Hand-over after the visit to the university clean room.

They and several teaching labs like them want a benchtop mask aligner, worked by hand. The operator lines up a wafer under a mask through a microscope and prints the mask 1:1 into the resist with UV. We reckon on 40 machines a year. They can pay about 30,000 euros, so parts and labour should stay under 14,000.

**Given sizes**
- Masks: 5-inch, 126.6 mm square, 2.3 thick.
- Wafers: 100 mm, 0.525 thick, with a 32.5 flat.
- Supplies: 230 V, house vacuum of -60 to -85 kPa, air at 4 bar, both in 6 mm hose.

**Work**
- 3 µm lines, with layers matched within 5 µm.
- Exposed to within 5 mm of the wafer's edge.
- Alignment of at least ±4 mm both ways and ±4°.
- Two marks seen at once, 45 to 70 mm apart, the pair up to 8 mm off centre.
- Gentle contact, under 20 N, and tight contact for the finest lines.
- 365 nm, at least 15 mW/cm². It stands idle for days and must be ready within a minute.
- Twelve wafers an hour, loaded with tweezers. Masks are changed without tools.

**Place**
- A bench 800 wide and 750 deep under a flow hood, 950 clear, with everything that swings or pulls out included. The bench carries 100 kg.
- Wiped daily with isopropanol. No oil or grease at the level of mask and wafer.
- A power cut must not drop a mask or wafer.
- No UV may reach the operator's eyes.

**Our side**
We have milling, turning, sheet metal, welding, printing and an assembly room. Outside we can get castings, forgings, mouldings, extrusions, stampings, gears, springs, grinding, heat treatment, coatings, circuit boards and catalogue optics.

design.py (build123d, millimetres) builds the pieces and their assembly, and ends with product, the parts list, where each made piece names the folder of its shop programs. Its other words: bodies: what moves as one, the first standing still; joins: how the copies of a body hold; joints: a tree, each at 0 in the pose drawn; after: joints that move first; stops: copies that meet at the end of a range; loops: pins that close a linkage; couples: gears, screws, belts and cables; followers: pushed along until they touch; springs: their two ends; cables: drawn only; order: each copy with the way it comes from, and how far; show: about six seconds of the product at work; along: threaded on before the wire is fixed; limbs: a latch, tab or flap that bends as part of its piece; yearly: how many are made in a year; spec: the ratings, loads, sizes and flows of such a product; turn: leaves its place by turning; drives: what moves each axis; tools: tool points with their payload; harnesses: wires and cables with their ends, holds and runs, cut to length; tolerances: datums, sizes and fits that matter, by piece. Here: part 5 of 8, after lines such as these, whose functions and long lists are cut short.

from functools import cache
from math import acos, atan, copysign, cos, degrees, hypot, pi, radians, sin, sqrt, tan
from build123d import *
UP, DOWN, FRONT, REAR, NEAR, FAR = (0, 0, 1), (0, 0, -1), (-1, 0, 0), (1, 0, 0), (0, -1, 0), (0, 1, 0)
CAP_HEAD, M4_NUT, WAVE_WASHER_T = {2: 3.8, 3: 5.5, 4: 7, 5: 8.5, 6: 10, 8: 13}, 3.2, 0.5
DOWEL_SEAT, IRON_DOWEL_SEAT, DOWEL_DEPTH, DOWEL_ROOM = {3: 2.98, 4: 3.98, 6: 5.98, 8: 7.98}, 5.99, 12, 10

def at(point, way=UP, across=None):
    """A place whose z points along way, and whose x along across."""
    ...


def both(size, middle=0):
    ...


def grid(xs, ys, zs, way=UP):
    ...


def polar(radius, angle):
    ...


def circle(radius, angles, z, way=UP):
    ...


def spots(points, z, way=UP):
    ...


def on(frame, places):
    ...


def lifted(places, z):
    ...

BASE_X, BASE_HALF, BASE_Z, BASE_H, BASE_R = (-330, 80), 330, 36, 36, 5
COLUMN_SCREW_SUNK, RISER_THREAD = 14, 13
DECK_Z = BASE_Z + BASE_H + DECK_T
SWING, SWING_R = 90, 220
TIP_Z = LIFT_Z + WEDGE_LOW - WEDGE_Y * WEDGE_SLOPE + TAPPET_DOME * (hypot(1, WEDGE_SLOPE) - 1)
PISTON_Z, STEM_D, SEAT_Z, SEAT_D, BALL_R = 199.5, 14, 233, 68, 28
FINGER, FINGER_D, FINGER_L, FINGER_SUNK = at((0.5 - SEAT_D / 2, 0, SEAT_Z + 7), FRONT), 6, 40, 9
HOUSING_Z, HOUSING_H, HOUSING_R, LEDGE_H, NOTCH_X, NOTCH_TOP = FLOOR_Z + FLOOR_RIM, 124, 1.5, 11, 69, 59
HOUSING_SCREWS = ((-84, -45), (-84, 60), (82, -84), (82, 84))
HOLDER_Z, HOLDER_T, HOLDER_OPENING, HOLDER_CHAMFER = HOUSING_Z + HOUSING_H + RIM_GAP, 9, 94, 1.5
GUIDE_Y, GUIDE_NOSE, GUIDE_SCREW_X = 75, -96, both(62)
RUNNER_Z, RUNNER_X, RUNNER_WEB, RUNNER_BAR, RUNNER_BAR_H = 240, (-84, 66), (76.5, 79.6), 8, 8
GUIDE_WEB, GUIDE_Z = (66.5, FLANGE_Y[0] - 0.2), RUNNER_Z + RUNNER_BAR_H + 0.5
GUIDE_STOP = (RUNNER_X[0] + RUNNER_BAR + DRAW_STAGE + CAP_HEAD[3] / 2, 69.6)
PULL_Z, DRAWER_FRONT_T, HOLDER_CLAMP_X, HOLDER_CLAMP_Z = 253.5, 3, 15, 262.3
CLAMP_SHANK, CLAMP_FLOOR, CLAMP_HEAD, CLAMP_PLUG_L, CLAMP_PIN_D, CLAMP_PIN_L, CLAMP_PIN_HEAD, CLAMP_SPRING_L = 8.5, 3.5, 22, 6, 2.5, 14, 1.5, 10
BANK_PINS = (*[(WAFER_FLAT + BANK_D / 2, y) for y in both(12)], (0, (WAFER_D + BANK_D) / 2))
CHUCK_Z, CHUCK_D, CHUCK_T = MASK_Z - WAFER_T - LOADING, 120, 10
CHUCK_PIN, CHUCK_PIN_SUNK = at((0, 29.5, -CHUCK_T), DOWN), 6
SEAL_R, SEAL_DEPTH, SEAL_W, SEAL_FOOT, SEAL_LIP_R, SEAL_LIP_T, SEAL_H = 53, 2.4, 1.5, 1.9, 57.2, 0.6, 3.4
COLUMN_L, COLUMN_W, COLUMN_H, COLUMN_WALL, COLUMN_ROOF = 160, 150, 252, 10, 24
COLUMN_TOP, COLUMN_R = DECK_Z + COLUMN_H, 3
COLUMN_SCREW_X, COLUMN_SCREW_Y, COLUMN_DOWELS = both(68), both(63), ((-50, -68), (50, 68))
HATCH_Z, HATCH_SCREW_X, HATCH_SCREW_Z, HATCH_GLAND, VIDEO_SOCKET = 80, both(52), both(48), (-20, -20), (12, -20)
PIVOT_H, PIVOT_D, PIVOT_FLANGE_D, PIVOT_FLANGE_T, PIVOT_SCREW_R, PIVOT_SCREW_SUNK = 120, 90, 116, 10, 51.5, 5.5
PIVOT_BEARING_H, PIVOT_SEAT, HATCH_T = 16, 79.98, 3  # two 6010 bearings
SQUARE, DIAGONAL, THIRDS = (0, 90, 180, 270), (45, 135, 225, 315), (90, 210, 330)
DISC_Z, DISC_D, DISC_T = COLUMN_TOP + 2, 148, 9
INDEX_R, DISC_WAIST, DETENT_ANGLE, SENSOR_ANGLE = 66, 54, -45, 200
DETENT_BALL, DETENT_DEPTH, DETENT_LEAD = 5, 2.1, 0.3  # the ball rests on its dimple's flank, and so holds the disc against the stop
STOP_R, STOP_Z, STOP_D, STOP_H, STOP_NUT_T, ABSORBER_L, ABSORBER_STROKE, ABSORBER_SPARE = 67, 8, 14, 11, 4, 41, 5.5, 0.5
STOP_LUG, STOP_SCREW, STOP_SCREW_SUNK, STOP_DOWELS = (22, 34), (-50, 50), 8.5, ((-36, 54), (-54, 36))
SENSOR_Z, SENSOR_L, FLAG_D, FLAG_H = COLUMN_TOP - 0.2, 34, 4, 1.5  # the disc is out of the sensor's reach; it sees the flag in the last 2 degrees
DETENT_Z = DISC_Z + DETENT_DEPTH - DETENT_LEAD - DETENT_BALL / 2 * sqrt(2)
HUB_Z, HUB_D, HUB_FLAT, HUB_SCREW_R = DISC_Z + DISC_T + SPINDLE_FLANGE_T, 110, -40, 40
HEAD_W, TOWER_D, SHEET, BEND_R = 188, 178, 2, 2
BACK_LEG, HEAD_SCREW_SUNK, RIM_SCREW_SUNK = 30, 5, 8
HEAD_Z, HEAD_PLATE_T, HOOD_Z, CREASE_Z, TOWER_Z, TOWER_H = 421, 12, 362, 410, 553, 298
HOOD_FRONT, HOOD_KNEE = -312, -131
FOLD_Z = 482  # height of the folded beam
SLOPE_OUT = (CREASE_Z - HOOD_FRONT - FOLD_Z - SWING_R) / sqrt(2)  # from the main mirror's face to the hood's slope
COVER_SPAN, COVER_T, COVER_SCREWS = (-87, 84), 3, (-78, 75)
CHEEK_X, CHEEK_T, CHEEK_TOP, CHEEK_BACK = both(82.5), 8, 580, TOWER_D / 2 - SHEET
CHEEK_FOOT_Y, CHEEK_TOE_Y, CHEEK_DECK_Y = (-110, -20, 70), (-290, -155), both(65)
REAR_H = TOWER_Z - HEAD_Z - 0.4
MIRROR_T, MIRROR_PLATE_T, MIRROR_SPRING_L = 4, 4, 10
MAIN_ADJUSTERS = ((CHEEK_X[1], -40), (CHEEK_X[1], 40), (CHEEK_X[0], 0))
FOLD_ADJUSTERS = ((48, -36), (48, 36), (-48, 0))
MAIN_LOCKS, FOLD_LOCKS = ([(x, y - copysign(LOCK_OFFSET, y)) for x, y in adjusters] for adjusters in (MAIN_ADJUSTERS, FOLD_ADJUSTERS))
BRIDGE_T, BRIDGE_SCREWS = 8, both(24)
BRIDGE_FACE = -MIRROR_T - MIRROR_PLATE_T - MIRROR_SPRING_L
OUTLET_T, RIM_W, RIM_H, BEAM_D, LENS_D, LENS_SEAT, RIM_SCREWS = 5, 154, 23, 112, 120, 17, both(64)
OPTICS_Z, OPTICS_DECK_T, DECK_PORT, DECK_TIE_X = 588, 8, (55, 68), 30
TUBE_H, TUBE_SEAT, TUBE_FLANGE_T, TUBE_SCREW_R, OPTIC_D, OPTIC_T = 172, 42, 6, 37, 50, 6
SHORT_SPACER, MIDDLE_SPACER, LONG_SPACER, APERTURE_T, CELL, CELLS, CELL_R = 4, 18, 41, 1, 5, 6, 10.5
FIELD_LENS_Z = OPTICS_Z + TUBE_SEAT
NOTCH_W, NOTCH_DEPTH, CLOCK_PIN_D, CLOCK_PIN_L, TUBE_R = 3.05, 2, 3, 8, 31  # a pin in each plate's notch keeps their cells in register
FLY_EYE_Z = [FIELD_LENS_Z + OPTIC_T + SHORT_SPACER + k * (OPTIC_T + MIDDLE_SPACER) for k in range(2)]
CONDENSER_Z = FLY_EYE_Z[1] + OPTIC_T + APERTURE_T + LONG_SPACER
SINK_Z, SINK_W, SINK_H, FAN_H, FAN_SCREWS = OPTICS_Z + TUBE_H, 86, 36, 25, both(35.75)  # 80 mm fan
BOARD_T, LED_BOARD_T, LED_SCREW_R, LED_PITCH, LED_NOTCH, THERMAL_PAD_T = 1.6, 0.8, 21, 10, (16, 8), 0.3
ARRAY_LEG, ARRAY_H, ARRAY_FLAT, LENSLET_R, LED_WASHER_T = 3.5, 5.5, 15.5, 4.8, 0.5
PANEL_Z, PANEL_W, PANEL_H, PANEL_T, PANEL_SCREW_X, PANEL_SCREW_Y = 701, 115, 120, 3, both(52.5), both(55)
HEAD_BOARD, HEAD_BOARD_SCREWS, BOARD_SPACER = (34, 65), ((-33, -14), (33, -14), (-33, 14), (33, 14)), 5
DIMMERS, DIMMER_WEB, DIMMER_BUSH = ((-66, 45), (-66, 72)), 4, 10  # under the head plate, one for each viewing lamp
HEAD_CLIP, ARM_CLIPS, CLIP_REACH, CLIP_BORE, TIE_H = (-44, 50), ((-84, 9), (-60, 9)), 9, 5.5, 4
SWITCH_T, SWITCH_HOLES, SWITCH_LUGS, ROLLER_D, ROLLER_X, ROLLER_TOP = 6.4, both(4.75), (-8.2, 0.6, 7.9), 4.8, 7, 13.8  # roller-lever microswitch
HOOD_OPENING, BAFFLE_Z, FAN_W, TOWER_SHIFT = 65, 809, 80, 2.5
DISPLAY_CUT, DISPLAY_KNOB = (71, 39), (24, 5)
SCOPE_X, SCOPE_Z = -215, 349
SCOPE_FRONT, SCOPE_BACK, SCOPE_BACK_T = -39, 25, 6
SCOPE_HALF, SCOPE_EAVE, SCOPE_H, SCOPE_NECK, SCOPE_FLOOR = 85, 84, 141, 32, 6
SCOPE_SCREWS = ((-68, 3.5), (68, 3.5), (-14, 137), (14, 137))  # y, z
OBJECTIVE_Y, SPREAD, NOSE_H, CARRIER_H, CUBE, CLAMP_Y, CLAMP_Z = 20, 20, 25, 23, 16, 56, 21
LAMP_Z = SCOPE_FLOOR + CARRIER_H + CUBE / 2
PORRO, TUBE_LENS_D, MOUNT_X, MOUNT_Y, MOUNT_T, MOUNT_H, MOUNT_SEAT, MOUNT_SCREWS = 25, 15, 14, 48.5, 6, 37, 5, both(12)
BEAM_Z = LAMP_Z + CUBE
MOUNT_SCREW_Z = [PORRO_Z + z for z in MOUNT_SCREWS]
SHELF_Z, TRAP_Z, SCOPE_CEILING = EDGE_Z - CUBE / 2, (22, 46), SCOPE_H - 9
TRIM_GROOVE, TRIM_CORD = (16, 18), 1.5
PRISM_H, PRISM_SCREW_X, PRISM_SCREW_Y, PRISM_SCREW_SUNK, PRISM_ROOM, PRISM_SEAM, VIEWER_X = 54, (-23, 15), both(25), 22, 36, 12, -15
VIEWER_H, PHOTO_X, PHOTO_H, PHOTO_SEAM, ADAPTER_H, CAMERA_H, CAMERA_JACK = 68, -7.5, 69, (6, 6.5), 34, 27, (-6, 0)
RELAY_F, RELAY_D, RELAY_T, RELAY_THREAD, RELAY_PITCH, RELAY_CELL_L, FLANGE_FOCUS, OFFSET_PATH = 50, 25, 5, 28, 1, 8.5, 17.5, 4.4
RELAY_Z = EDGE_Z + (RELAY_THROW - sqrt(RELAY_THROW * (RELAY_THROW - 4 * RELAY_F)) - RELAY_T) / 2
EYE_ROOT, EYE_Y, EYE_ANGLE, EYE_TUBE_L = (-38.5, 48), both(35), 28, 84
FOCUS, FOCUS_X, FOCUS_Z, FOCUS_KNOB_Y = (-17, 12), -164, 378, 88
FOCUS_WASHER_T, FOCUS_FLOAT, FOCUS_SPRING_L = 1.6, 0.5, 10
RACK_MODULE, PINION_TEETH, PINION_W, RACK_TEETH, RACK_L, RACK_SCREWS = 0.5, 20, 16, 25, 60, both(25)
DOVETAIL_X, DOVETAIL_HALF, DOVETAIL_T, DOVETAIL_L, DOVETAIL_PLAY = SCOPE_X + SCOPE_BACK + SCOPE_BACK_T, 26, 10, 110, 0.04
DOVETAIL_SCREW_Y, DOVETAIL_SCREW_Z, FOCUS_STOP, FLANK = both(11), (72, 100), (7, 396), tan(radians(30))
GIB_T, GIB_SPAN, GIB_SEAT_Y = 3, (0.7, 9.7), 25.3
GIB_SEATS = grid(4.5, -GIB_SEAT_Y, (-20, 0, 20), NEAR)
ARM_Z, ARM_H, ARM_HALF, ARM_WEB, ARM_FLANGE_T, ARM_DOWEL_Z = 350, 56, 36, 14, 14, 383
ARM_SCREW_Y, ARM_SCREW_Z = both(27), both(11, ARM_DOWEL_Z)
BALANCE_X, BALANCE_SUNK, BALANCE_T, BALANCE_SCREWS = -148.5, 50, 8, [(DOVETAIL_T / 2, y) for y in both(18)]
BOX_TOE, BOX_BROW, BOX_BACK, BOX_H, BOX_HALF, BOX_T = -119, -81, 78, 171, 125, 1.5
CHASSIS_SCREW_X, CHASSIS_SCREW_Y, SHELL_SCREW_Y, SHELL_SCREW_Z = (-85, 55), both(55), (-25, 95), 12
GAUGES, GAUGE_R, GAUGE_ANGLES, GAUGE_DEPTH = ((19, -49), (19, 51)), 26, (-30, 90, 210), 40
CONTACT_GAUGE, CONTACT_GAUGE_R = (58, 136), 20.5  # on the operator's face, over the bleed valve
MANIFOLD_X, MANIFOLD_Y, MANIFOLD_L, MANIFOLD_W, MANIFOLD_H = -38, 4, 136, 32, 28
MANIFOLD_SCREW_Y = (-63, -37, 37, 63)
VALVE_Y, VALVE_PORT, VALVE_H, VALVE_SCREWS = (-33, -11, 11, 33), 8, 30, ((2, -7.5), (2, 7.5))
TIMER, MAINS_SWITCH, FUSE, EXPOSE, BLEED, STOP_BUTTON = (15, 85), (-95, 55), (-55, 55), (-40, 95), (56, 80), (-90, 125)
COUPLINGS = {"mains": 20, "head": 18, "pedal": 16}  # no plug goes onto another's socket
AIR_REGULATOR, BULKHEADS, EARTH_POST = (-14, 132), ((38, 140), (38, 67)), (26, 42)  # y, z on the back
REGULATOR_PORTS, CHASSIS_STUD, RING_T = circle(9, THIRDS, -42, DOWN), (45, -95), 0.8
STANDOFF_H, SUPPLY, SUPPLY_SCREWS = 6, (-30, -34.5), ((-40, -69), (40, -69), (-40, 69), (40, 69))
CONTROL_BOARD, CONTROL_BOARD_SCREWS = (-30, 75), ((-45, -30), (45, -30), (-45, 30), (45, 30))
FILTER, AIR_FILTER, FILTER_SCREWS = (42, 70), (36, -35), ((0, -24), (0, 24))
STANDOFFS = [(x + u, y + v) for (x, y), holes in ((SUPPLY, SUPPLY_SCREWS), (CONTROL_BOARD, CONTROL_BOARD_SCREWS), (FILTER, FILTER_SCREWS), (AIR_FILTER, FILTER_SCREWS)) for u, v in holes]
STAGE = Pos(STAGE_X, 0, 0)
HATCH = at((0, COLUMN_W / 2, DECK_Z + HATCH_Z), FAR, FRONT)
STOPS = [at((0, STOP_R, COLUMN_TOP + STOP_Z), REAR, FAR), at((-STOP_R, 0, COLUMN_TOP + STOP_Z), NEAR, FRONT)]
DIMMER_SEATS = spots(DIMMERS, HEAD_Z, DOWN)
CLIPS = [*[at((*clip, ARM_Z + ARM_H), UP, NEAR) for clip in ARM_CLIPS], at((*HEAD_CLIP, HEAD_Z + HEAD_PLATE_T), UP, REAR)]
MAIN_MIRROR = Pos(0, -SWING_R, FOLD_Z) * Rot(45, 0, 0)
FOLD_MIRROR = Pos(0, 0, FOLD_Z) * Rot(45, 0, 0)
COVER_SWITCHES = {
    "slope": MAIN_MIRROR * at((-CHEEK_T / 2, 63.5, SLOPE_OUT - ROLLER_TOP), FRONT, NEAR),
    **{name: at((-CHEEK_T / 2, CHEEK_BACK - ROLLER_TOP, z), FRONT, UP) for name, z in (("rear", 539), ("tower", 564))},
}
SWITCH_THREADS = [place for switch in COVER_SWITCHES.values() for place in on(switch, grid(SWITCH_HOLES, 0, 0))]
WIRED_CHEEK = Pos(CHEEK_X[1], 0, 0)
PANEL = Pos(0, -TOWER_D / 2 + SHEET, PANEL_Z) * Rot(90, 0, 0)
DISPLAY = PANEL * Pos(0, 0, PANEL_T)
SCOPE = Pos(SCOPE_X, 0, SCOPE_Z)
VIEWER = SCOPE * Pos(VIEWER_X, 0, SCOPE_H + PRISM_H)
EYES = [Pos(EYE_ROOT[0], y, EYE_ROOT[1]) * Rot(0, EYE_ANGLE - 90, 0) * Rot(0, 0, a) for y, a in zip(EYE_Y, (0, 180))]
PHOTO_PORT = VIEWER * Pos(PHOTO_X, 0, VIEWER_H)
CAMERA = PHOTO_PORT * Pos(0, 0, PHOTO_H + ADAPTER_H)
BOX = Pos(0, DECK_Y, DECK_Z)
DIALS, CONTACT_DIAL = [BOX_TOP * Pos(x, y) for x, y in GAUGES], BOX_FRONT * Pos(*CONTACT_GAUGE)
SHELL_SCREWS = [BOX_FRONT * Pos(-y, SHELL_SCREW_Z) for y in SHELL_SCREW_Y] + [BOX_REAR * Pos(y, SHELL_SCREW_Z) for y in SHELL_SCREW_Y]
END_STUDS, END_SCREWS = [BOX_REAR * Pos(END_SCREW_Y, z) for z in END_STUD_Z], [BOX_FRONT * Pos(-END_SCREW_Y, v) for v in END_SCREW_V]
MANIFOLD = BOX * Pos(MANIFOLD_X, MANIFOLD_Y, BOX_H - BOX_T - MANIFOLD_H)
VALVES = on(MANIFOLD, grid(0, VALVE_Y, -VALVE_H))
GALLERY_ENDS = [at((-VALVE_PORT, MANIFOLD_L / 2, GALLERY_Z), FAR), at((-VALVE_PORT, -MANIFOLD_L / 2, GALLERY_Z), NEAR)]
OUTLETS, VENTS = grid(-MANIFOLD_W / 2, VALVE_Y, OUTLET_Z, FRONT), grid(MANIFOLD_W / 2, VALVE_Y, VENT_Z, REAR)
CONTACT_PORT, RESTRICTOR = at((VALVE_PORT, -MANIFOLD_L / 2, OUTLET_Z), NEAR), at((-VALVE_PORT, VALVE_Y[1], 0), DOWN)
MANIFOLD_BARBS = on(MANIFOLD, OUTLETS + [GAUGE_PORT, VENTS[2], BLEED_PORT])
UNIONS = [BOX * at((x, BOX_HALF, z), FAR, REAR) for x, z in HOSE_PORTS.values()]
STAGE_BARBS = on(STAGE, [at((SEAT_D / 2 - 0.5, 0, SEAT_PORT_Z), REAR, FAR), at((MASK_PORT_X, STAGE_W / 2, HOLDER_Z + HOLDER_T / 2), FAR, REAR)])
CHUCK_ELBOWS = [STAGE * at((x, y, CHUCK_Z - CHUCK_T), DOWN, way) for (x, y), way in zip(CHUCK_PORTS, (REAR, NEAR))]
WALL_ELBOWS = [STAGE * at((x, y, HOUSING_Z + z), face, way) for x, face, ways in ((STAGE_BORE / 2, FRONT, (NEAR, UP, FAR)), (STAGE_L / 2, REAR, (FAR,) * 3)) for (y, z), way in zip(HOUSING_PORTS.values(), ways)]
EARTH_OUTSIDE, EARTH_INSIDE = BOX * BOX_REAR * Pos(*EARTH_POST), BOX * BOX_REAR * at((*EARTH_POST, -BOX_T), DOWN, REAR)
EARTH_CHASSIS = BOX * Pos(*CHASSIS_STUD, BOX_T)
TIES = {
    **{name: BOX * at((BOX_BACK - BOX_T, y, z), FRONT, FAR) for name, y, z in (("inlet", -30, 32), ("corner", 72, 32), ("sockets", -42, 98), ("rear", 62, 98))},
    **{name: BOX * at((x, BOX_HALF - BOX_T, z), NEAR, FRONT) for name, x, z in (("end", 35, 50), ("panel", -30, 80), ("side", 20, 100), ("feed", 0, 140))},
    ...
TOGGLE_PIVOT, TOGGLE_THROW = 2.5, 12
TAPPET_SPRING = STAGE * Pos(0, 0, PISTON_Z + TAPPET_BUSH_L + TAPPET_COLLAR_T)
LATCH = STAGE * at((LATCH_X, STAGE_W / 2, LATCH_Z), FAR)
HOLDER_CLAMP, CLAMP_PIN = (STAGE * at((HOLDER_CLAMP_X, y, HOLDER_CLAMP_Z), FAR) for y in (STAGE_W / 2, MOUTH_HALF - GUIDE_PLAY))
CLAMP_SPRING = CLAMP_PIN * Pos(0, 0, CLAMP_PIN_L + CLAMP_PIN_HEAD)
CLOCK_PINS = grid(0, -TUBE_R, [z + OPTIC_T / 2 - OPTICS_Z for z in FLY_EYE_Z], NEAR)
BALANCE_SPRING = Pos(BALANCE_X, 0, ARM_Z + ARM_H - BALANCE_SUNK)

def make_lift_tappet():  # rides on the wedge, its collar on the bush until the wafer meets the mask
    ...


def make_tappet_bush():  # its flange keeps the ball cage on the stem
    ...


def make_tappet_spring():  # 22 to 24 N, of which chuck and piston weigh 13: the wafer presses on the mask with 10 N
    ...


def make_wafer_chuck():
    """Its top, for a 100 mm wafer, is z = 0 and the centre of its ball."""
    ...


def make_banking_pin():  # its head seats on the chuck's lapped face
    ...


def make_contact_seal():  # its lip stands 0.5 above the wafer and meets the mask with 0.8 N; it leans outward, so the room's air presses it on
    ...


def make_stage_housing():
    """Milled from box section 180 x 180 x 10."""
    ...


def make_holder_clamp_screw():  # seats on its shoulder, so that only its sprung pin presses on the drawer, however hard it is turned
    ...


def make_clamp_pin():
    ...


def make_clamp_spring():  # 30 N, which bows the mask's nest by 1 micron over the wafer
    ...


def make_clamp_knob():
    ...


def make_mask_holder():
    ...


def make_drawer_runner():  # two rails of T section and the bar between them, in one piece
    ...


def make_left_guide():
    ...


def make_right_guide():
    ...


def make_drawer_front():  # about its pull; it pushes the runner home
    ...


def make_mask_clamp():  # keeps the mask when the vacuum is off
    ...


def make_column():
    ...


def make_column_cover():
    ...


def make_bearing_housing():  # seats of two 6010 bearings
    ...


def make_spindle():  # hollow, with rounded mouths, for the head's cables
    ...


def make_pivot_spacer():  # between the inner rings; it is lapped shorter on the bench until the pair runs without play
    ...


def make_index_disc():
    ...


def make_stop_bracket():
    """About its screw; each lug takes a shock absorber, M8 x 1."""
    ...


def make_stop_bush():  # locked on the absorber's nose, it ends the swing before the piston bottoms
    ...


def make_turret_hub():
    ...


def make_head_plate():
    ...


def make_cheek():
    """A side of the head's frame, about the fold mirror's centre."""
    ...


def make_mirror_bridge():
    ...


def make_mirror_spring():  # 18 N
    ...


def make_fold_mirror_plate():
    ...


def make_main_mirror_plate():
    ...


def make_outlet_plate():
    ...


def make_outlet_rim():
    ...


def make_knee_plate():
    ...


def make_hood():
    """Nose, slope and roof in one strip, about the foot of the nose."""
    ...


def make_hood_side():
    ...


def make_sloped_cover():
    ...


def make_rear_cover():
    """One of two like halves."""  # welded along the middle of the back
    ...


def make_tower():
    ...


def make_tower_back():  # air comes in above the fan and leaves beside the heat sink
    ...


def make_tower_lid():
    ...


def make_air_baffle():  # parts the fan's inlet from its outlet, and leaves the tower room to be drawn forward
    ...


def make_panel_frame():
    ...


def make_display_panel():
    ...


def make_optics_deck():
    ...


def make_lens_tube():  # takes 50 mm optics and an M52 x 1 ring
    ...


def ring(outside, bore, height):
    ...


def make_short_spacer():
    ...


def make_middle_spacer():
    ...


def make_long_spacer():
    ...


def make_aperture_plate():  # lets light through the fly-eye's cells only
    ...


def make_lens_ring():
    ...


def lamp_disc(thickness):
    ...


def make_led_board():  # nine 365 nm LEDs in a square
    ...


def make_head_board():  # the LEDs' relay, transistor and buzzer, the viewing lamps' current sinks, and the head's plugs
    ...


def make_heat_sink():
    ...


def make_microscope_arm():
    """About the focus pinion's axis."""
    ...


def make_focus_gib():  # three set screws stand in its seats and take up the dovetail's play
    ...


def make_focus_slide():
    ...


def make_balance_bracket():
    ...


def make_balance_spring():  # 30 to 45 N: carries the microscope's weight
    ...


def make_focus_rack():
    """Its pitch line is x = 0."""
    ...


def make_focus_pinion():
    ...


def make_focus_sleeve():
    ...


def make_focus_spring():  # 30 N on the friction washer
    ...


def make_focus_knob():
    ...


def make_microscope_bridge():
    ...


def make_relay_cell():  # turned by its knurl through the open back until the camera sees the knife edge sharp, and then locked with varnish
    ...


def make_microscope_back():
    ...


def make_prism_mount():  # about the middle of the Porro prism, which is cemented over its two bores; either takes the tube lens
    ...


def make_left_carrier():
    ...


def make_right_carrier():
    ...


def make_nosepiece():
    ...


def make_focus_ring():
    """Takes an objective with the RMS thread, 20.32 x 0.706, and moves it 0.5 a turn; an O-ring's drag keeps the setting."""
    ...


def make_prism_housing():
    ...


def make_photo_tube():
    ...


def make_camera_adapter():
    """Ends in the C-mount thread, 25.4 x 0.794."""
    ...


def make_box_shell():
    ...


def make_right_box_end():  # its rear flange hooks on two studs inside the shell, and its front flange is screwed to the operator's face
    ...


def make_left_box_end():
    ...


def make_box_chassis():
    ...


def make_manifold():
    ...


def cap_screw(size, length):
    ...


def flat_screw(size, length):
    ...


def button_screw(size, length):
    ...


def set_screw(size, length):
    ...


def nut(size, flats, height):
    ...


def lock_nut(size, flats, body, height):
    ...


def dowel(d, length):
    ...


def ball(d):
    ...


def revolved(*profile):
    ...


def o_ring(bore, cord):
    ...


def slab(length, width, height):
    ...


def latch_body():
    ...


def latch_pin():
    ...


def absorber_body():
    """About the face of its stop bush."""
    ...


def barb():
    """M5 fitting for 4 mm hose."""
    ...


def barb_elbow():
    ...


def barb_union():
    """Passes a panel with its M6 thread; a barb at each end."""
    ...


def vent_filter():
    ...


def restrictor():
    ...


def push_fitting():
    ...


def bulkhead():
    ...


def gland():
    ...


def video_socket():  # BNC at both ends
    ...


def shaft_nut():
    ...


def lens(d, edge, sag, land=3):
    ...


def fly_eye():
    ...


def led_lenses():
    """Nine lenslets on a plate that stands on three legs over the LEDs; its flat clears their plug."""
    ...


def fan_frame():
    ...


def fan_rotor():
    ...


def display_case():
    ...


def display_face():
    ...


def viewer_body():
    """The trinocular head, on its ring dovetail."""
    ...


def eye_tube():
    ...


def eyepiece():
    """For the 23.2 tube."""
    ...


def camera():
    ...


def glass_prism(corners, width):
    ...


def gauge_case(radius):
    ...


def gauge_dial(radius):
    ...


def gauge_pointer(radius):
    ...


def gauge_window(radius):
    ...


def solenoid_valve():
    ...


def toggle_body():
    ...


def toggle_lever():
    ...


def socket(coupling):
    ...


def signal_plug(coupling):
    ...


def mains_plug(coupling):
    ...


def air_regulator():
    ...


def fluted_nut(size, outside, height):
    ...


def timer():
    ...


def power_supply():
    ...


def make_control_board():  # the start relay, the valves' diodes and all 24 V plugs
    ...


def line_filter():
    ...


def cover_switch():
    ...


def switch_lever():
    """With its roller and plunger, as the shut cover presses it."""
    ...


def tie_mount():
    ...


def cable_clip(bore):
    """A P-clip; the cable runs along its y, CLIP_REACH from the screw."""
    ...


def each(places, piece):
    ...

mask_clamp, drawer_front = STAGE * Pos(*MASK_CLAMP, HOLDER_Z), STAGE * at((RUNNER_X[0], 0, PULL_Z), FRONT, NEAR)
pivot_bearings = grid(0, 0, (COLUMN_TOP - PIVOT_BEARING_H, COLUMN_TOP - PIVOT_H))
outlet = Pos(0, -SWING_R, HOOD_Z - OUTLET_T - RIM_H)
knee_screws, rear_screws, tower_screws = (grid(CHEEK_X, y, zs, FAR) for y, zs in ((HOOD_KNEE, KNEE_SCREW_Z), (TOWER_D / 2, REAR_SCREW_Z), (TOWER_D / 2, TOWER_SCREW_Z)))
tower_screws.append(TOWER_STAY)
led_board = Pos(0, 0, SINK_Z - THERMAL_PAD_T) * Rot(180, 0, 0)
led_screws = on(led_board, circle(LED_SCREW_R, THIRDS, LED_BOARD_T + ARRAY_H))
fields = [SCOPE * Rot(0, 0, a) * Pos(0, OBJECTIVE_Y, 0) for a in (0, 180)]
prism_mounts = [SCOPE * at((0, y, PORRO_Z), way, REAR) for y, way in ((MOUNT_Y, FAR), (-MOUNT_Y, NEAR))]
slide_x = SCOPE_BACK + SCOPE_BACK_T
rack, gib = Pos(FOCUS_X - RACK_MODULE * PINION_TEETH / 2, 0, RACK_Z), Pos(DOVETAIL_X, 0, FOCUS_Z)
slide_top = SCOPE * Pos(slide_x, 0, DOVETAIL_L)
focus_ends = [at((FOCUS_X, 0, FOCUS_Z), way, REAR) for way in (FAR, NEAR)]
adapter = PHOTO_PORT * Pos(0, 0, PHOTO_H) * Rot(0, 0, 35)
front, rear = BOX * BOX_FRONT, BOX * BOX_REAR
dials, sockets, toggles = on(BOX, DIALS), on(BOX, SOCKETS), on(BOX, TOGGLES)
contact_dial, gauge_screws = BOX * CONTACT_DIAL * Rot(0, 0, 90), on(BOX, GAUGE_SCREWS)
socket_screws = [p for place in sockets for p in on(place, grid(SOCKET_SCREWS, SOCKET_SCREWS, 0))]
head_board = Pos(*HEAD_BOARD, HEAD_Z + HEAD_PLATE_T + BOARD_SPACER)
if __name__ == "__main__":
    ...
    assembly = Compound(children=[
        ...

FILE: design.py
        STAGE * Pos(0, 0, TIP_Z) * make_lift_tappet(),  # Lift tappet-1
        STAGE * Pos(0, 0, PISTON_Z) * make_tappet_bush(),  # Tappet bush-1
        TAPPET_SPRING * make_tappet_spring(),  # Tappet spring-1
        STAGE * FINGER * Pos(0, 0, -FINGER_SUNK) * dowel(FINGER_D, FINGER_L),  # Indicator finger-1
        STAGE * Pos(0, 0, CHUCK_Z) * make_wafer_chuck(),  # Wafer chuck-1
        STAGE * Pos(0, 0, CHUCK_Z + CHUCK_PIN_SUNK) * CHUCK_PIN * dowel(4, 16),  # Chuck pin-1
        STAGE * Pos(0, 0, CHUCK_Z - SEAL_DEPTH) * make_contact_seal(),  # Contact seal-1
        *each(on(STAGE, spots(BANK_PINS, CHUCK_Z)), make_banking_pin()),  # Banking pin
        *each(CHUCK_ELBOWS, barb_elbow()),  # Chuck elbow
        *each(WALL_ELBOWS, barb_elbow()),  # Wall elbow
        STAGE * Pos(0, 0, HOUSING_Z) * make_stage_housing(),  # Stage housing-1
        *each(on(STAGE, spots(HOUSING_SCREWS, HOUSING_Z + LEDGE_H)), cap_screw(4, 16)),  # Housing screw
        STAGE * Pos(0, 0, HOLDER_Z) * make_mask_holder(),  # Mask holder-1
        STAGE * Pos(0, 0, RUNNER_Z) * make_drawer_runner(),  # Drawer runner-1
        LATCH * latch_body(),  # Drawer latch-1
        LATCH * latch_pin(),  # Latch pin-1
        STAGE * Pos(0, GUIDE_Y, HOLDER_Z) * make_left_guide(),  # Left guide-1
        STAGE * Pos(0, -GUIDE_Y, HOLDER_Z) * make_right_guide(),  # Right guide-1
        *each(on(STAGE, grid(GUIDE_STOP[0], both(GUIDE_STOP[1]), GUIDE_Z, DOWN)), cap_screw(3, 6)),  # Drawer stop screw
        drawer_front * make_drawer_front(),  # Drawer front-1
        *each(on(drawer_front, grid(both(GUIDE_STOP[1]), 0, DRAWER_FRONT_T)), button_screw(3, 8)),  # Drawer front screw
        drawer_front * Pos(0, 0, DRAWER_FRONT_T) * revolved((2, 0), (4.5, 0), (4.5, 8), (8, 11, 1), (8, 16, 2), (0, 16), (0, 7), (2, 7)),  # Drawer pull-1
        drawer_front * Rot(180, 0, 0) * button_screw(4, 8),  # Drawer pull screw-1
        *each(on(STAGE, grid(GUIDE_SCREW_X, both(GUIDE_Y), HOLDER_Z + HOLDER_T)), flat_screw(4, 16)),  # Guide screw
        mask_clamp * make_mask_clamp(),  # Mask clamp-1
        mask_clamp * Pos(0, 0, HOLDER_T) * cap_screw(3, 12),  # Mask clamp screw-1
        *each(STAGE_BARBS, barb()),  # Stage barb
        HOLDER_CLAMP * make_holder_clamp_screw(),  # Holder clamp screw-1
        CLAMP_PIN * make_clamp_pin(),  # Clamp pin-1
        CLAMP_SPRING * make_clamp_spring(),  # Clamp spring-1
        CLAMP_SPRING * Pos(0, 0, CLAMP_SPRING_L + CLAMP_PLUG_L) * set_screw(8, CLAMP_PLUG_L),  # Clamp plug-1

        Pos(0, 0, DECK_Z) * make_column(),  # Column-1
        *each(spots(COLUMN_DOWELS, DECK_Z - DOWEL_DEPTH), dowel(6, 20)),  # Column dowel
        *each(grid(COLUMN_SCREW_X, COLUMN_SCREW_Y, BASE_Z + COLUMN_SCREW_SUNK, DOWN), cap_screw(8, 40)),  # Column screw
        HATCH * make_column_cover(),  # Column cover-1
        *each(on(HATCH, grid(HATCH_SCREW_X, HATCH_SCREW_Z, HATCH_T)), button_screw(4, 8)),  # Column cover screw
        HATCH * Pos(*HATCH_GLAND, HATCH_T) * gland(),  # Column gland-1
        HATCH * Pos(*VIDEO_SOCKET, HATCH_T) * video_socket(),  # Video socket-1
        HATCH * at((*HATCH_GLAND, 0), DOWN) * nut(12, 15, 2.8),  # Gland nut-1
        HATCH * at((*VIDEO_SOCKET, 0), DOWN) * nut(12.7, 16, 2.4),  # Video socket nut-1
        Pos(0, 0, COLUMN_TOP) * make_bearing_housing(),  # Bearing housing-1
        *each(circle(PIVOT_SCREW_R, SQUARE, COLUMN_TOP - PIVOT_SCREW_SUNK), cap_screw(5, 16)),  # Bearing housing screw
        *each(pivot_bearings, ring(80, 59.7, PIVOT_BEARING_H)),  # Pivot bearing outer
        *each(pivot_bearings, ring(59.6, 50, PIVOT_BEARING_H)),  # Pivot bearing inner
        pivot_bearings[1] * Pos(0, 0, PIVOT_BEARING_H) * make_pivot_spacer(),  # Pivot spacer-1
        Pos(0, 0, COLUMN_TOP) * make_spindle(),  # Spindle-1
        at((0, 0, COLUMN_TOP - PIVOT_H), DOWN) * shaft_nut(),  # Spindle nut-1
        Pos(0, 0, DISC_Z) * make_index_disc(),  # Index disc-1
        *each(circle(HUB_SCREW_R, DIAGONAL, DISC_Z, DOWN), flat_screw(6, 30)),  # Index disc screw
        Pos(0, 0, HUB_Z) * make_turret_hub(),  # Turret hub-1
        Pos(*STOP_SCREW, COLUMN_TOP) * make_stop_bracket(),  # Stop bracket-1
        Pos(*STOP_SCREW, COLUMN_TOP + 2 * STOP_Z - STOP_SCREW_SUNK) * cap_screw(8, 20),  # Stop bracket screw-1
        *each(spots(STOP_DOWELS, COLUMN_TOP - DOWEL_DEPTH), dowel(6, 20)),  # Stop dowel
        *each(STOPS, absorber_body()),  # Shock absorber
        *each([STOPS[0], STOPS[1] * Pos(0, 0, ABSORBER_STROKE)], revolved((0, -16), (1.4, -16), (1.4, 0, 0.3), (0, 0))),  # Absorber rod
        *each([stop * Rot(180, 0, 0) for stop in STOPS], make_stop_bush()),  # Stop bush
        *each(lifted(STOPS, -STOP_LUG[0]) + lifted(STOPS, -STOP_H - STOP_NUT_T), nut(8, 13, STOP_NUT_T)),  # Stop nut
        Pos(*polar(INDEX_R, DETENT_ANGLE), DETENT_Z) * revolved((0, -17), (4, -17), (4, 1), (2.53, 1), (2.53, -4), (0, -4)),  # Detent plunger-1
        Pos(*polar(INDEX_R, DETENT_ANGLE), DETENT_Z) * ball(DETENT_BALL),  # Detent ball-1
        Pos(*polar(INDEX_R, SENSOR_ANGLE), SENSOR_Z) * revolved((0, -SENSOR_L), (2.5, -SENSOR_L), (2.5, 0), (0, 0)),  # Position sensor-1
        Pos(*polar(INDEX_R, SENSOR_ANGLE + SWING), DISC_Z - FLAG_H) * dowel(FLAG_D, 10),  # Sensor flag-1
        at((*polar(INDEX_R, SENSOR_ANGLE), COLUMN_TOP - COLUMN_ROOF), DOWN) * nut(5, 8, 2.7),  # Sensor nut-1

        Pos(0, 0, HEAD_Z) * make_head_plate(),  # Head plate-1
        *each(circle(HUB_SCREW_R, DIAGONAL, HEAD_Z + HEAD_PLATE_T - HEAD_SCREW_SUNK), cap_screw(6, 20)),  # Head plate screw
        head_board * make_head_board(),  # Head board-1
        *each(on(head_board, spots(HEAD_BOARD_SCREWS, -BOARD_SPACER)), ring(6, 3.2, BOARD_SPACER)),  # Head board spacer
        *each(on(head_board, spots(HEAD_BOARD_SCREWS, BOARD_T)), button_screw(3, 12)),  # Head board screw
        *each(DIMMER_SEATS, revolved((0, -DIMMER_BUSH), (5, -DIMMER_BUSH), (5, 0), (7.5, 0), (7.5, 1), (8, 1), (8, 9, 1), (0, 9))),  # Dimmer
        *each(spots(DIMMERS, HEAD_Z + DIMMER_WEB), nut(10, 12, 2.5)),  # Dimmer nut
        *each(TIES.values(), tie_mount()),  # Tie mount
        *each(CLIPS, cable_clip(CLIP_BORE)),  # Cable clip
        *each(lifted(CLIPS, 2), button_screw(3, 8)),  # Cable clip screw
        *each(grid(CHEEK_X, 0, FOLD_Z), make_cheek()),  # Cheek
        *each(grid(CHEEK_X, CHEEK_FOOT_Y, HEAD_Z + HEAD_SCREW_SUNK, DOWN), cap_screw(4, 16)),  # Cheek screw
        *each(on(WIRED_CHEEK, COVER_SWITCHES.values()), cover_switch()),  # Interlock switch
        *each(on(WIRED_CHEEK, COVER_SWITCHES.values()), switch_lever()),  # Interlock lever
        *each(lifted(on(WIRED_CHEEK, SWITCH_THREADS), SWITCH_T), cap_screw(2, 10)),  # Interlock screw
        FOLD_MIRROR * Pos(0, 0, BRIDGE_FACE) * make_mirror_bridge(),  # Mirror bridge-1
        *each(on(FOLD_MIRROR, grid(CHEEK_X[0] - CHEEK_T / 2, BRIDGE_SCREWS, BRIDGE_FACE - BRIDGE_T / 2, FRONT) + grid(CHEEK_X[1] + CHEEK_T / 2, BRIDGE_SCREWS, BRIDGE_FACE - BRIDGE_T / 2, REAR)), button_screw(4, 16)),  # Bridge screw
        FOLD_MIRROR * Pos(0, 0, -MIRROR_T - MIRROR_PLATE_T) * make_fold_mirror_plate(),  # Fold mirror plate-1
        FOLD_MIRROR * Pos(0, 0, -MIRROR_T) * slab(75, 96, MIRROR_T),  # Fold mirror-1
        MAIN_MIRROR * Pos(0, 0, MIRROR_T) * make_main_mirror_plate(),  # Main mirror plate-1
        MAIN_MIRROR * slab(110, 140, MIRROR_T),  # Main mirror-1
        *each(on(FOLD_MIRROR, spots(FOLD_ADJUSTERS, BRIDGE_FACE)) + on(MAIN_MIRROR, spots(MAIN_ADJUSTERS, MIRROR_T - MIRROR_SPRING_L)), make_mirror_spring()),  # Mirror spring
        *each(on(FOLD_MIRROR, spots(FOLD_ADJUSTERS, -MIRROR_T)) + on(MAIN_MIRROR, spots(MAIN_ADJUSTERS, MIRROR_T + MIRROR_PLATE_T)), button_screw(4, 20)),  # Mirror screw
        *each(lifted(on(FOLD_MIRROR, spots(FOLD_LOCKS, BRIDGE_FACE)) + on(MAIN_MIRROR, spots(MAIN_LOCKS, MIRROR_T - MIRROR_SPRING_L)), 16), set_screw(3, 16)),  # Mirror lock screw
        Pos(0, -SWING_R, HOOD_Z - OUTLET_T) * make_outlet_plate(),  # Outlet plate-1
        *each(grid(CHEEK_X, CHEEK_TOE_Y, HOOD_Z - OUTLET_T, DOWN), flat_screw(4, 12)),  # Outlet screw
        outlet * make_outlet_rim(),  # Outlet rim-1
        outlet * at((0, 0, LENS_SEAT + 4), DOWN) * lens(LENS_D, 4, 6.5, 4.5),  # Collimator-1
        outlet * Pos(0, 0, RIM_H - 1) * o_ring(114, 2.5),  # Collimator O-ring-1
        *each(on(outlet, grid(RIM_SCREWS, RIM_SCREWS, RIM_SCREW_SUNK, DOWN)), cap_screw(4, 20)),  # Rim screw
        at((0, HOOD_KNEE, HOOD_Z), NEAR, REAR) * make_knee_plate(),  # Knee plate-1
        *each(lifted(knee_screws, WAVE_WASHER_T), button_screw(3, 8)),  # Knee screw
        *each(knee_screws + rear_screws + tower_screws + on(BOX, lifted(END_SCREWS, BOX_T)), ring(7, 3.2, WAVE_WASHER_T)),  # Cover lock washer
        Pos(0, 0, CHEEK_TOP) * make_optics_deck(),  # Optics deck-1
        *each(grid(CHEEK_X, CHEEK_DECK_Y, OPTICS_Z), cap_screw(4, 16)),  # Optics deck screw
        Pos(0, 0, OPTICS_Z) * make_lens_tube(),  # Lens tube-1
        *each(circle(TUBE_SCREW_R, DIAGONAL, OPTICS_Z + TUBE_FLANGE_T) + circle(TUBE_SCREW_R, DIAGONAL, SINK_Z - TUBE_FLANGE_T, DOWN), cap_screw(4, 12)),  # Lens tube screw
        Pos(0, 0, FIELD_LENS_Z) * lens(OPTIC_D, OPTIC_T, 1),  # Field lens-1
        Pos(0, 0, FIELD_LENS_Z + OPTIC_T) * make_short_spacer(),  # Short spacer-1
        *each(grid(0, 0, FLY_EYE_Z), fly_eye()),  # Fly-eye lens
        *each(on(Pos(0, 0, OPTICS_Z), lifted(CLOCK_PINS, 0.3 - CLOCK_PIN_L)), dowel(CLOCK_PIN_D, CLOCK_PIN_L)),  # Clocking pin
        Pos(0, 0, FLY_EYE_Z[0] + OPTIC_T) * make_middle_spacer(),  # Middle spacer-1
        Pos(0, 0, FLY_EYE_Z[1] + OPTIC_T) * make_aperture_plate(),  # Aperture plate-1
        Pos(0, 0, CONDENSER_Z - LONG_SPACER) * make_long_spacer(),  # Long spacer-1
        Pos(0, 0, CONDENSER_Z) * lens(OPTIC_D, OPTIC_T, 3.5),  # Condenser-1
        Pos(0, 0, CONDENSER_Z + OPTIC_T) * make_lens_ring(),  # Lens ring-1
        Pos(0, 0, SINK_Z) * make_heat_sink(),  # Heat sink-1

        led_board * make_led_board(),  # LED board-1
        led_board * Pos(0, 0, -THERMAL_PAD_T) * lamp_disc(THERMAL_PAD_T),  # Thermal pad-1
        led_board * Pos(0, 0, LED_BOARD_T) * led_lenses(),  # LED lens array-1
        *each(led_screws, ring(6, 3.2, LED_WASHER_T)),  # LED washer
        *each(lifted(led_screws, LED_WASHER_T), cap_screw(3, 12)),  # LED screw
        Pos(0, 0, SINK_Z + SINK_H) * fan_frame(),  # Fan frame-1
        Pos(0, 0, SINK_Z + SINK_H) * fan_rotor(),  # Fan rotor-1
        *each(grid(FAN_SCREWS, FAN_SCREWS, SINK_Z + SINK_H + FAN_H), cap_screw(4, 35)),  # Fan screw
        Pos(0, HOOD_FRONT, HOOD_Z) * make_hood(),  # Hood-1
        *each([at((x, HOOD_FRONT, HOOD_Z), REAR, FAR) for x in (-HEAD_W / 2, HEAD_W / 2 - SHEET)], make_hood_side()),  # Hood side
        MAIN_MIRROR * Pos(0, 0, SLOPE_OUT) * make_sloped_cover(),  # Sloped cover-1
        *each(on(MAIN_MIRROR, grid(CHEEK_X, COVER_SCREWS, SLOPE_OUT + COVER_T)), flat_screw(3, 12)),  # Sloped cover screw
        *each([Pos(0, 0, HEAD_Z) * Rot(0, 0, 180), Pos(0, 0, HEAD_Z + REAR_H) * Rot(180, 0, 0)], make_rear_cover()),  # Rear cover
        *each(lifted(rear_screws, WAVE_WASHER_T), button_screw(3, 8)),  # Rear cover screw
        Pos(0, 0, TOWER_Z) * make_tower(),  # Tower-1
        Pos(0, 0, TOWER_Z) * Rot(0, 0, 180) * make_tower_back(),  # Tower back-1
        Pos(0, 0, TOWER_Z + TOWER_H - SHEET) * make_tower_lid(),  # Tower lid-1
        Pos(0, 0, BAFFLE_Z) * make_air_baffle(),  # Air baffle-1
        *each(lifted(tower_screws, WAVE_WASHER_T), button_screw(3, 8)),  # Tower screw
        PANEL * Pos(0, 0, -PANEL_T) * make_panel_frame(),  # Panel frame-1
        PANEL * make_display_panel(),  # Display panel-1
        *each(on(PANEL, grid(PANEL_SCREW_X, PANEL_SCREW_Y, PANEL_T)), flat_screw(3, 8)),  # Panel screw
        DISPLAY * display_case(),  # Current regulator-1
        DISPLAY * Pos(0, 0, 2) * display_face(),  # Regulator screen-1
        *each(on(DISPLAY, grid(-26.5, (-9, 0, 9), 2.6)), slab(7, 5.5, 2.5)),  # Regulator key
        DISPLAY * Pos(DISPLAY_KNOB[0], -9.5, 2.6) * revolved((0, 0), (4, 0), (4, 2.5, 1), (0, 2.5)),  # Regulator button-1
        DISPLAY * Pos(*DISPLAY_KNOB, 2.6) * revolved((0, 0), (6, 0), (6, 11, 1), (0, 11)),  # Regulator knob-1

        Pos(FOCUS_X, 0, FOCUS_Z) * make_microscope_arm(),  # Microscope arm-1
        *each(grid(HUB_FLAT - ARM_FLANGE_T, ARM_SCREW_Y, ARM_SCREW_Z, FRONT), cap_screw(6, 25)),  # Arm screw
        *each(grid(HUB_FLAT + DOWEL_DEPTH, ARM_SCREW_Y, ARM_DOWEL_Z, FRONT), dowel(6, 20)),  # Arm dowel
        gib * make_focus_gib(),  # Focus gib-1
        *each(lifted(on(gib, GIB_SEATS), 16), set_screw(3, 16)),  # Gib screw
        *each(lifted(on(gib, GIB_SEATS), ARM_HALF - GIB_SEAT_Y), nut(3, 5.5, 2.4)),  # Gib lock nut
        focus_ends[0] * make_focus_pinion(),  # Focus pinion-1
        *each(lifted(focus_ends, ARM_HALF), make_focus_sleeve()),  # Focus sleeve
        *each(lifted(focus_ends, FOCUS_KNOB_Y - FOCUS_WASHER_T), ring(16, 8.4, FOCUS_WASHER_T)),  # Focus washer
        *each(lifted(focus_ends, FOCUS_KNOB_Y - FOCUS_WASHER_T - FOCUS_SPRING_L), make_focus_spring()),  # Focus spring
        *each(lifted(focus_ends, FOCUS_KNOB_Y), make_focus_knob()),  # Focus knob
        *each([end * at((11.5, 0, FOCUS_KNOB_Y + 7), REAR) for end in focus_ends], set_screw(4, 8)),  # Focus knob screw
        at((SCOPE_X + slide_x + FOCUS_STOP[0], ARM_HALF, FOCUS_STOP[1]), NEAR) * dowel(4, 16),  # Focus stop pin-1
        SCOPE * Pos(slide_x, 0, 0) * make_focus_slide(),  # Focus slide-1
        *each(on(SCOPE, grid(slide_x + DOVETAIL_T, DOVETAIL_SCREW_Y, DOVETAIL_SCREW_Z, REAR)), flat_screw(4, 16)),  # Focus slide screw
        slide_top * make_balance_bracket(),  # Balance bracket-1
        *each(on(slide_top, spots(BALANCE_SCREWS, BALANCE_T)), button_screw(4, 16)),  # Balance screw
        at((BALANCE_X, 0, SCOPE_Z + DOVETAIL_L + BALANCE_T), DOWN) * dowel(8, 80),  # Balance rod-1
        BALANCE_SPRING * make_balance_spring(),  # Balance spring-1
        rack * make_focus_rack(),  # Focus rack-1
        *each(on(rack, grid(RACK_MODULE, 0, RACK_SCREWS, REAR)), flat_screw(3, 12)),  # Rack screw
        SCOPE * make_microscope_bridge(),  # Microscope bridge-1
        SCOPE * at((SCOPE_BACK, 0, 0), REAR, FAR) * make_microscope_back(),  # Microscope back-1
        *each([SCOPE * at((slide_x, y, z), REAR) for y, z in SCOPE_SCREWS], flat_screw(3, 12)),  # Microscope back screw
        SCOPE * Pos(0, OBJECTIVE_Y, SCOPE_FLOOR) * make_left_carrier(),  # Left carrier-1
        SCOPE * Pos(0, -OBJECTIVE_Y, SCOPE_FLOOR) * make_right_carrier(),  # Right carrier-1
        *each(on(SCOPE, grid(SCOPE_FRONT, (CLAMP_Y, -CLAMP_Y), CLAMP_Z, FRONT)), make_clamp_knob()),  # Clamp knob
        *each(fields, make_nosepiece()),  # Nosepiece
        *each(lifted(fields, -NOSE_H), make_focus_ring()),  # Focus ring
        *each(lifted(fields, sum(TRIM_GROOVE) / 2 - NOSE_H), o_ring(15, TRIM_CORD)),  # Focus O-ring
        *each(lifted(fields, -NOSE_H), revolved((0, 4.5), (10.16, 4.5), (10.16, 0), (11, 0), (11, -3), (8, -4), (8, -11), (7.6, -11), (7.6, -12), (8, -12), (8, -21), (7, -22), (5, -22), (5, -21), (0, -21))),  # Objective
        *each(lifted(fields, LAMP_Z - CUBE / 2), slab(CUBE, CUBE, CUBE)),  # Beam splitter
        *each(lifted(fields, LAMP_Z + CUBE / 2), glass_prism([(-CUBE / 2, 0), (CUBE / 2, 0), (CUBE / 2, CUBE)], CUBE)),  # Turning prism
        SCOPE * Pos(0, 0, SHELF_Z) * glass_prism([(-8, 0), (8, 0), (0, 8)], CUBE),  # Roof prism-1
        *each(prism_mounts, make_prism_mount()),  # Prism mount
        *each(on(SCOPE, grid(SCOPE_FRONT, both(MOUNT_Y + MOUNT_T / 2), MOUNT_SCREW_Z, FRONT)), flat_screw(3, 10)),  # Prism mount screw
        *each([SCOPE * at((0, y, BEAM_Z), way) for y, way in ((MOUNT_Y + MOUNT_SEAT, NEAR), (-MOUNT_Y - MOUNT_SEAT, FAR))], lens(TUBE_LENS_D, 3.5, 0.6, 1)),  # Tube lens
        *each(lifted(prism_mounts, MOUNT_T), glass_prism([(-PORRO / sqrt(2), 0), (PORRO / sqrt(2), 0), (0, PORRO / sqrt(2))], PORRO)),  # Porro prism
        SCOPE * Pos(0, 0, RELAY_Z) * make_relay_cell(),  # Relay cell-1
        SCOPE * Pos(0, 0, RELAY_Z) * lens(RELAY_D, RELAY_T - 1, 1, 1),  # Relay lens-1
        *each(on(SCOPE, [at((0, SCOPE_HALF, LAMP_Z), FAR), at((0, -SCOPE_HALF, LAMP_Z), NEAR)]), revolved((0, -4), (5, -4), (5, 0), (7, 0), (7, 6), (6, 6), (6, 20, 2), (3, 20), (3, 24), (0, 24))),  # Viewing lamp
        SCOPE * Pos(0, 0, SCOPE_H) * make_prism_housing(),  # Prism housing-1
        *each(on(SCOPE, grid(PRISM_SCREW_X, PRISM_SCREW_Y, SCOPE_H + PRISM_H - PRISM_SCREW_SUNK)), cap_screw(4, 40)),  # Prism housing screw
        SCOPE * Pos(0, 0, SCOPE_H + PRISM_ROOM) * Rot(0, 0, 90) * glass_prism([(-8, -16), (7, -16), (23, 0), (8, 0)], 22),  # Offset prism-1
        VIEWER * viewer_body(),  # Trinocular head-1
        VIEWER * at((0, 28.95, -4), FAR) * set_screw(4, 8),  # Head clamp screw-1
        VIEWER * at((-11, -34.5, 10), NEAR) * revolved((0, 0), (2, 0), (2, 3), (4.5, 3), (4.5, 8, 1), (0, 8)),  # Beam selector-1
        *each(on(VIEWER, EYES), eye_tube()),  # Eyepiece tube
        *each(lifted(on(VIEWER, EYES), EYE_TUBE_L), eyepiece()),  # Eyepiece
        PHOTO_PORT * make_photo_tube(),
        adapter * make_camera_adapter(),  # Camera adapter-1
        adapter * at((0, -10.98, 7), NEAR) * revolved((0, 0), (1.5, 0), (1.5, 6), (4, 6), (4, 11, 1), (0, 11)),  # Adapter thumb screw-1
        CAMERA * camera(),  # Camera-1
        CAMERA * Pos(*CAMERA_JACK, CAMERA_H + 1) * revolved((4.8, 0), (6.5, 0), (6.5, 19, 1), (0, 19), (0, 9), (4.8, 9)),  # Camera plug-1
        CAMERA * Pos(*CAMERA_JACK, CAMERA_H + 20) * revolved((0, 0), (6, 0), (5.5, 20), (3.5, 32), (0, 32)),  # Camera plug boot-1

        BOX * make_box_chassis(),  # Box chassis-1
        *each(on(BOX, grid(CHASSIS_SCREW_X, CHASSIS_SCREW_Y, BOX_T)), button_screw(4, 12)),  # Chassis screw
        *each([BOX * p * at((0, 0, -BOX_T), DOWN) for p in lifted(SHELL_SCREWS, -BOX_T) + END_SCREWS], revolved((1.5, -0.9), (2.1, -0.9), (2.1, 0), (3.15, 0), (3.15, 1.5), (1.5, 1.5))),  # Clinch nut
        *each(on(BOX, spots(STANDOFFS, 0)), ring(4.2, 3, STANDOFF_H)),  # Standoff
        BOX * Pos(*SUPPLY, STANDOFF_H) * Rot(0, 0, 180) * power_supply(),  # Power supply-1
        BOX * Pos(*CONTROL_BOARD, STANDOFF_H) * make_control_board(),  # Control board-1
        BOX * Pos(*FILTER, STANDOFF_H) * line_filter(),  # Vacuum filter-1
        BOX * Pos(*AIR_FILTER, STANDOFF_H) * line_filter(),  # Air filter-1
        *each(on(BOX, spots(STANDOFFS, STANDOFF_H + BOARD_T)), button_screw(3, 6)),  # Standoff screw
        BOX * make_box_shell(),  # Box shell-1
        BOX * Pos(0, -BOX_HALF, 0) * make_right_box_end(),  # Right box end-1
        *each([BOX * p * Rot(180, 0, 0) for p in END_STUDS], revolved((0, 0), (1.5, 0), (1.5, 6), (0, 6))),  # Box end stud
        *each(on(BOX, lifted(END_SCREWS, BOX_T + WAVE_WASHER_T)), button_screw(3, 8)),  # Box end screw
        BOX * at((0, BOX_HALF, 0), NEAR, REAR) * make_left_box_end(),  # Left box end-1
        *each(UNIONS, barb_union()),  # Hose union
        *each(lifted(UNIONS, -BOX_T - 3), nut(6, 10, 3)),  # Hose union nut
        *each(on(BOX, SHELL_SCREWS), button_screw(3, 6)),  # Shell screw
        *each(dials, gauge_case(GAUGE_R)),  # Gauge
        *each(dials, gauge_dial(GAUGE_R)),  # Gauge dial
        *each(dials, gauge_pointer(GAUGE_R)),  # Gauge pointer
        *each(dials, gauge_window(GAUGE_R)),  # Gauge window
        BOX * CONTACT_DIAL * gauge_case(CONTACT_GAUGE_R),  # Contact gauge-1
        contact_dial * gauge_dial(CONTACT_GAUGE_R),  # Contact gauge dial-1
        contact_dial * gauge_pointer(CONTACT_GAUGE_R),  # Contact gauge pointer-1
        contact_dial * gauge_window(CONTACT_GAUGE_R),  # Contact gauge window-1
        *each(lifted(gauge_screws, 1.5), button_screw(3, 8)),  # Gauge screw
        *each(lifted(gauge_screws, -BOX_T - 2.4), nut(3, 5.5, 2.4)),  # Gauge nut
        MANIFOLD * make_manifold(),  # Manifold-1
        *each(on(MANIFOLD, grid(0, MANIFOLD_SCREW_Y, MANIFOLD_H + BOX_T)), button_screw(3, 6)),  # Manifold screw
        *each(VALVES[:1] + VALVES[2:], solenoid_valve()),  # Solenoid valve
        VALVES[1] * solenoid_valve(),  # Contact valve-1
        *each([p for valve in VALVES for p in on(valve, spots(VALVE_SCREWS, 0, DOWN))], cap_screw(3, 35)),  # Valve screw
        *each(MANIFOLD_BARBS, barb()),  # Manifold barb
        *each(on(MANIFOLD, VENTS[:2] + VENTS[3:]), vent_filter()),  # Vent filter
        MANIFOLD * GALLERY_ENDS[0] * push_fitting(),  # Gallery fitting-1
        MANIFOLD * GALLERY_ENDS[1] * set_screw(10, 7),  # Gallery plug-1
        MANIFOLD * CONTACT_PORT * push_fitting(),  # Gauge fitting-1
        MANIFOLD * RESTRICTOR * Pos(0, 0, -1) * restrictor(),  # Restrictor-1
        *each(toggles, toggle_body()),  # Toggle switch
        *each([p * Rot(-TOGGLE_THROW, 0, 0) for p in lifted(toggles, TOGGLE_PIVOT)], toggle_lever()),  # Toggle lever
        *each(toggles, nut(12, 15, 2.5)),  # Toggle nut
        sockets[0] * socket(COUPLINGS["mains"]),  # Mains inlet-1
        sockets[1] * socket(COUPLINGS["head"]),  # Socket-1
        sockets[2] * socket(COUPLINGS["pedal"]),  # Pedal socket-1
        *each(lifted(socket_screws, 2), button_screw(3, 8)),  # Socket screw
        *each(lifted(socket_screws, -BOX_T - 2.4), nut(3, 5.5, 2.4)),  # Socket nut
        sockets[0] * Pos(0, 0, 6) * mains_plug(COUPLINGS["mains"]),  # Mains plug-1
        sockets[1] * Pos(0, 0, 6) * signal_plug(COUPLINGS["head"]),  # Signal plug-1
        sockets[2] * Pos(0, 0, 6) * signal_plug(COUPLINGS["pedal"]),  # Pedal plug-1
        rear * Pos(*AIR_REGULATOR) * air_regulator(),  # Air regulator-1
        rear * Pos(*AIR_REGULATOR) * fluted_nut(28, 34, 8),  # Air regulator nut-1
        *each(on(rear, spots(BULKHEADS, 0)), bulkhead()),  # Bulkhead
        *each(on(rear, spots(BULKHEADS, 12)), revolved((3, 0), (5, 0), (5, 2), (7.5, 2), (7.5, 5, 1), (3, 5))),  # Bulkhead collet
        *each(on(rear, spots(BULKHEADS, -BOX_T - 6)), nut(12, 18, 6)),  # Bulkhead nut
        EARTH_OUTSIDE * Pos(0, 0, 11) * revolved((0, -30), (2, -30), (2, 0), (0, 0)),  # Earth stud-1
        EARTH_CHASSIS * Pos(0, 0, -BOX_T) * revolved((0, 0), (2, 0), (2, 12), (0, 12)),  # Chassis earth stud-1
        *each([EARTH_OUTSIDE, EARTH_INSIDE, EARTH_INSIDE * Pos(0, 0, M4_NUT + RING_T)], nut(4, 7, M4_NUT)),  # Earth nut
        *each([post * Pos(0, 0, z) for post, z in ((EARTH_INSIDE, 2 * M4_NUT + 3 * RING_T), (EARTH_CHASSIS, 3 * RING_T), (EARTH_OUTSIDE, M4_NUT + RING_T))], lock_nut(4, 7, M4_NUT, 5)),  # Earth lock nut
        front * Pos(*TIMER) * timer(),  # Timer-1
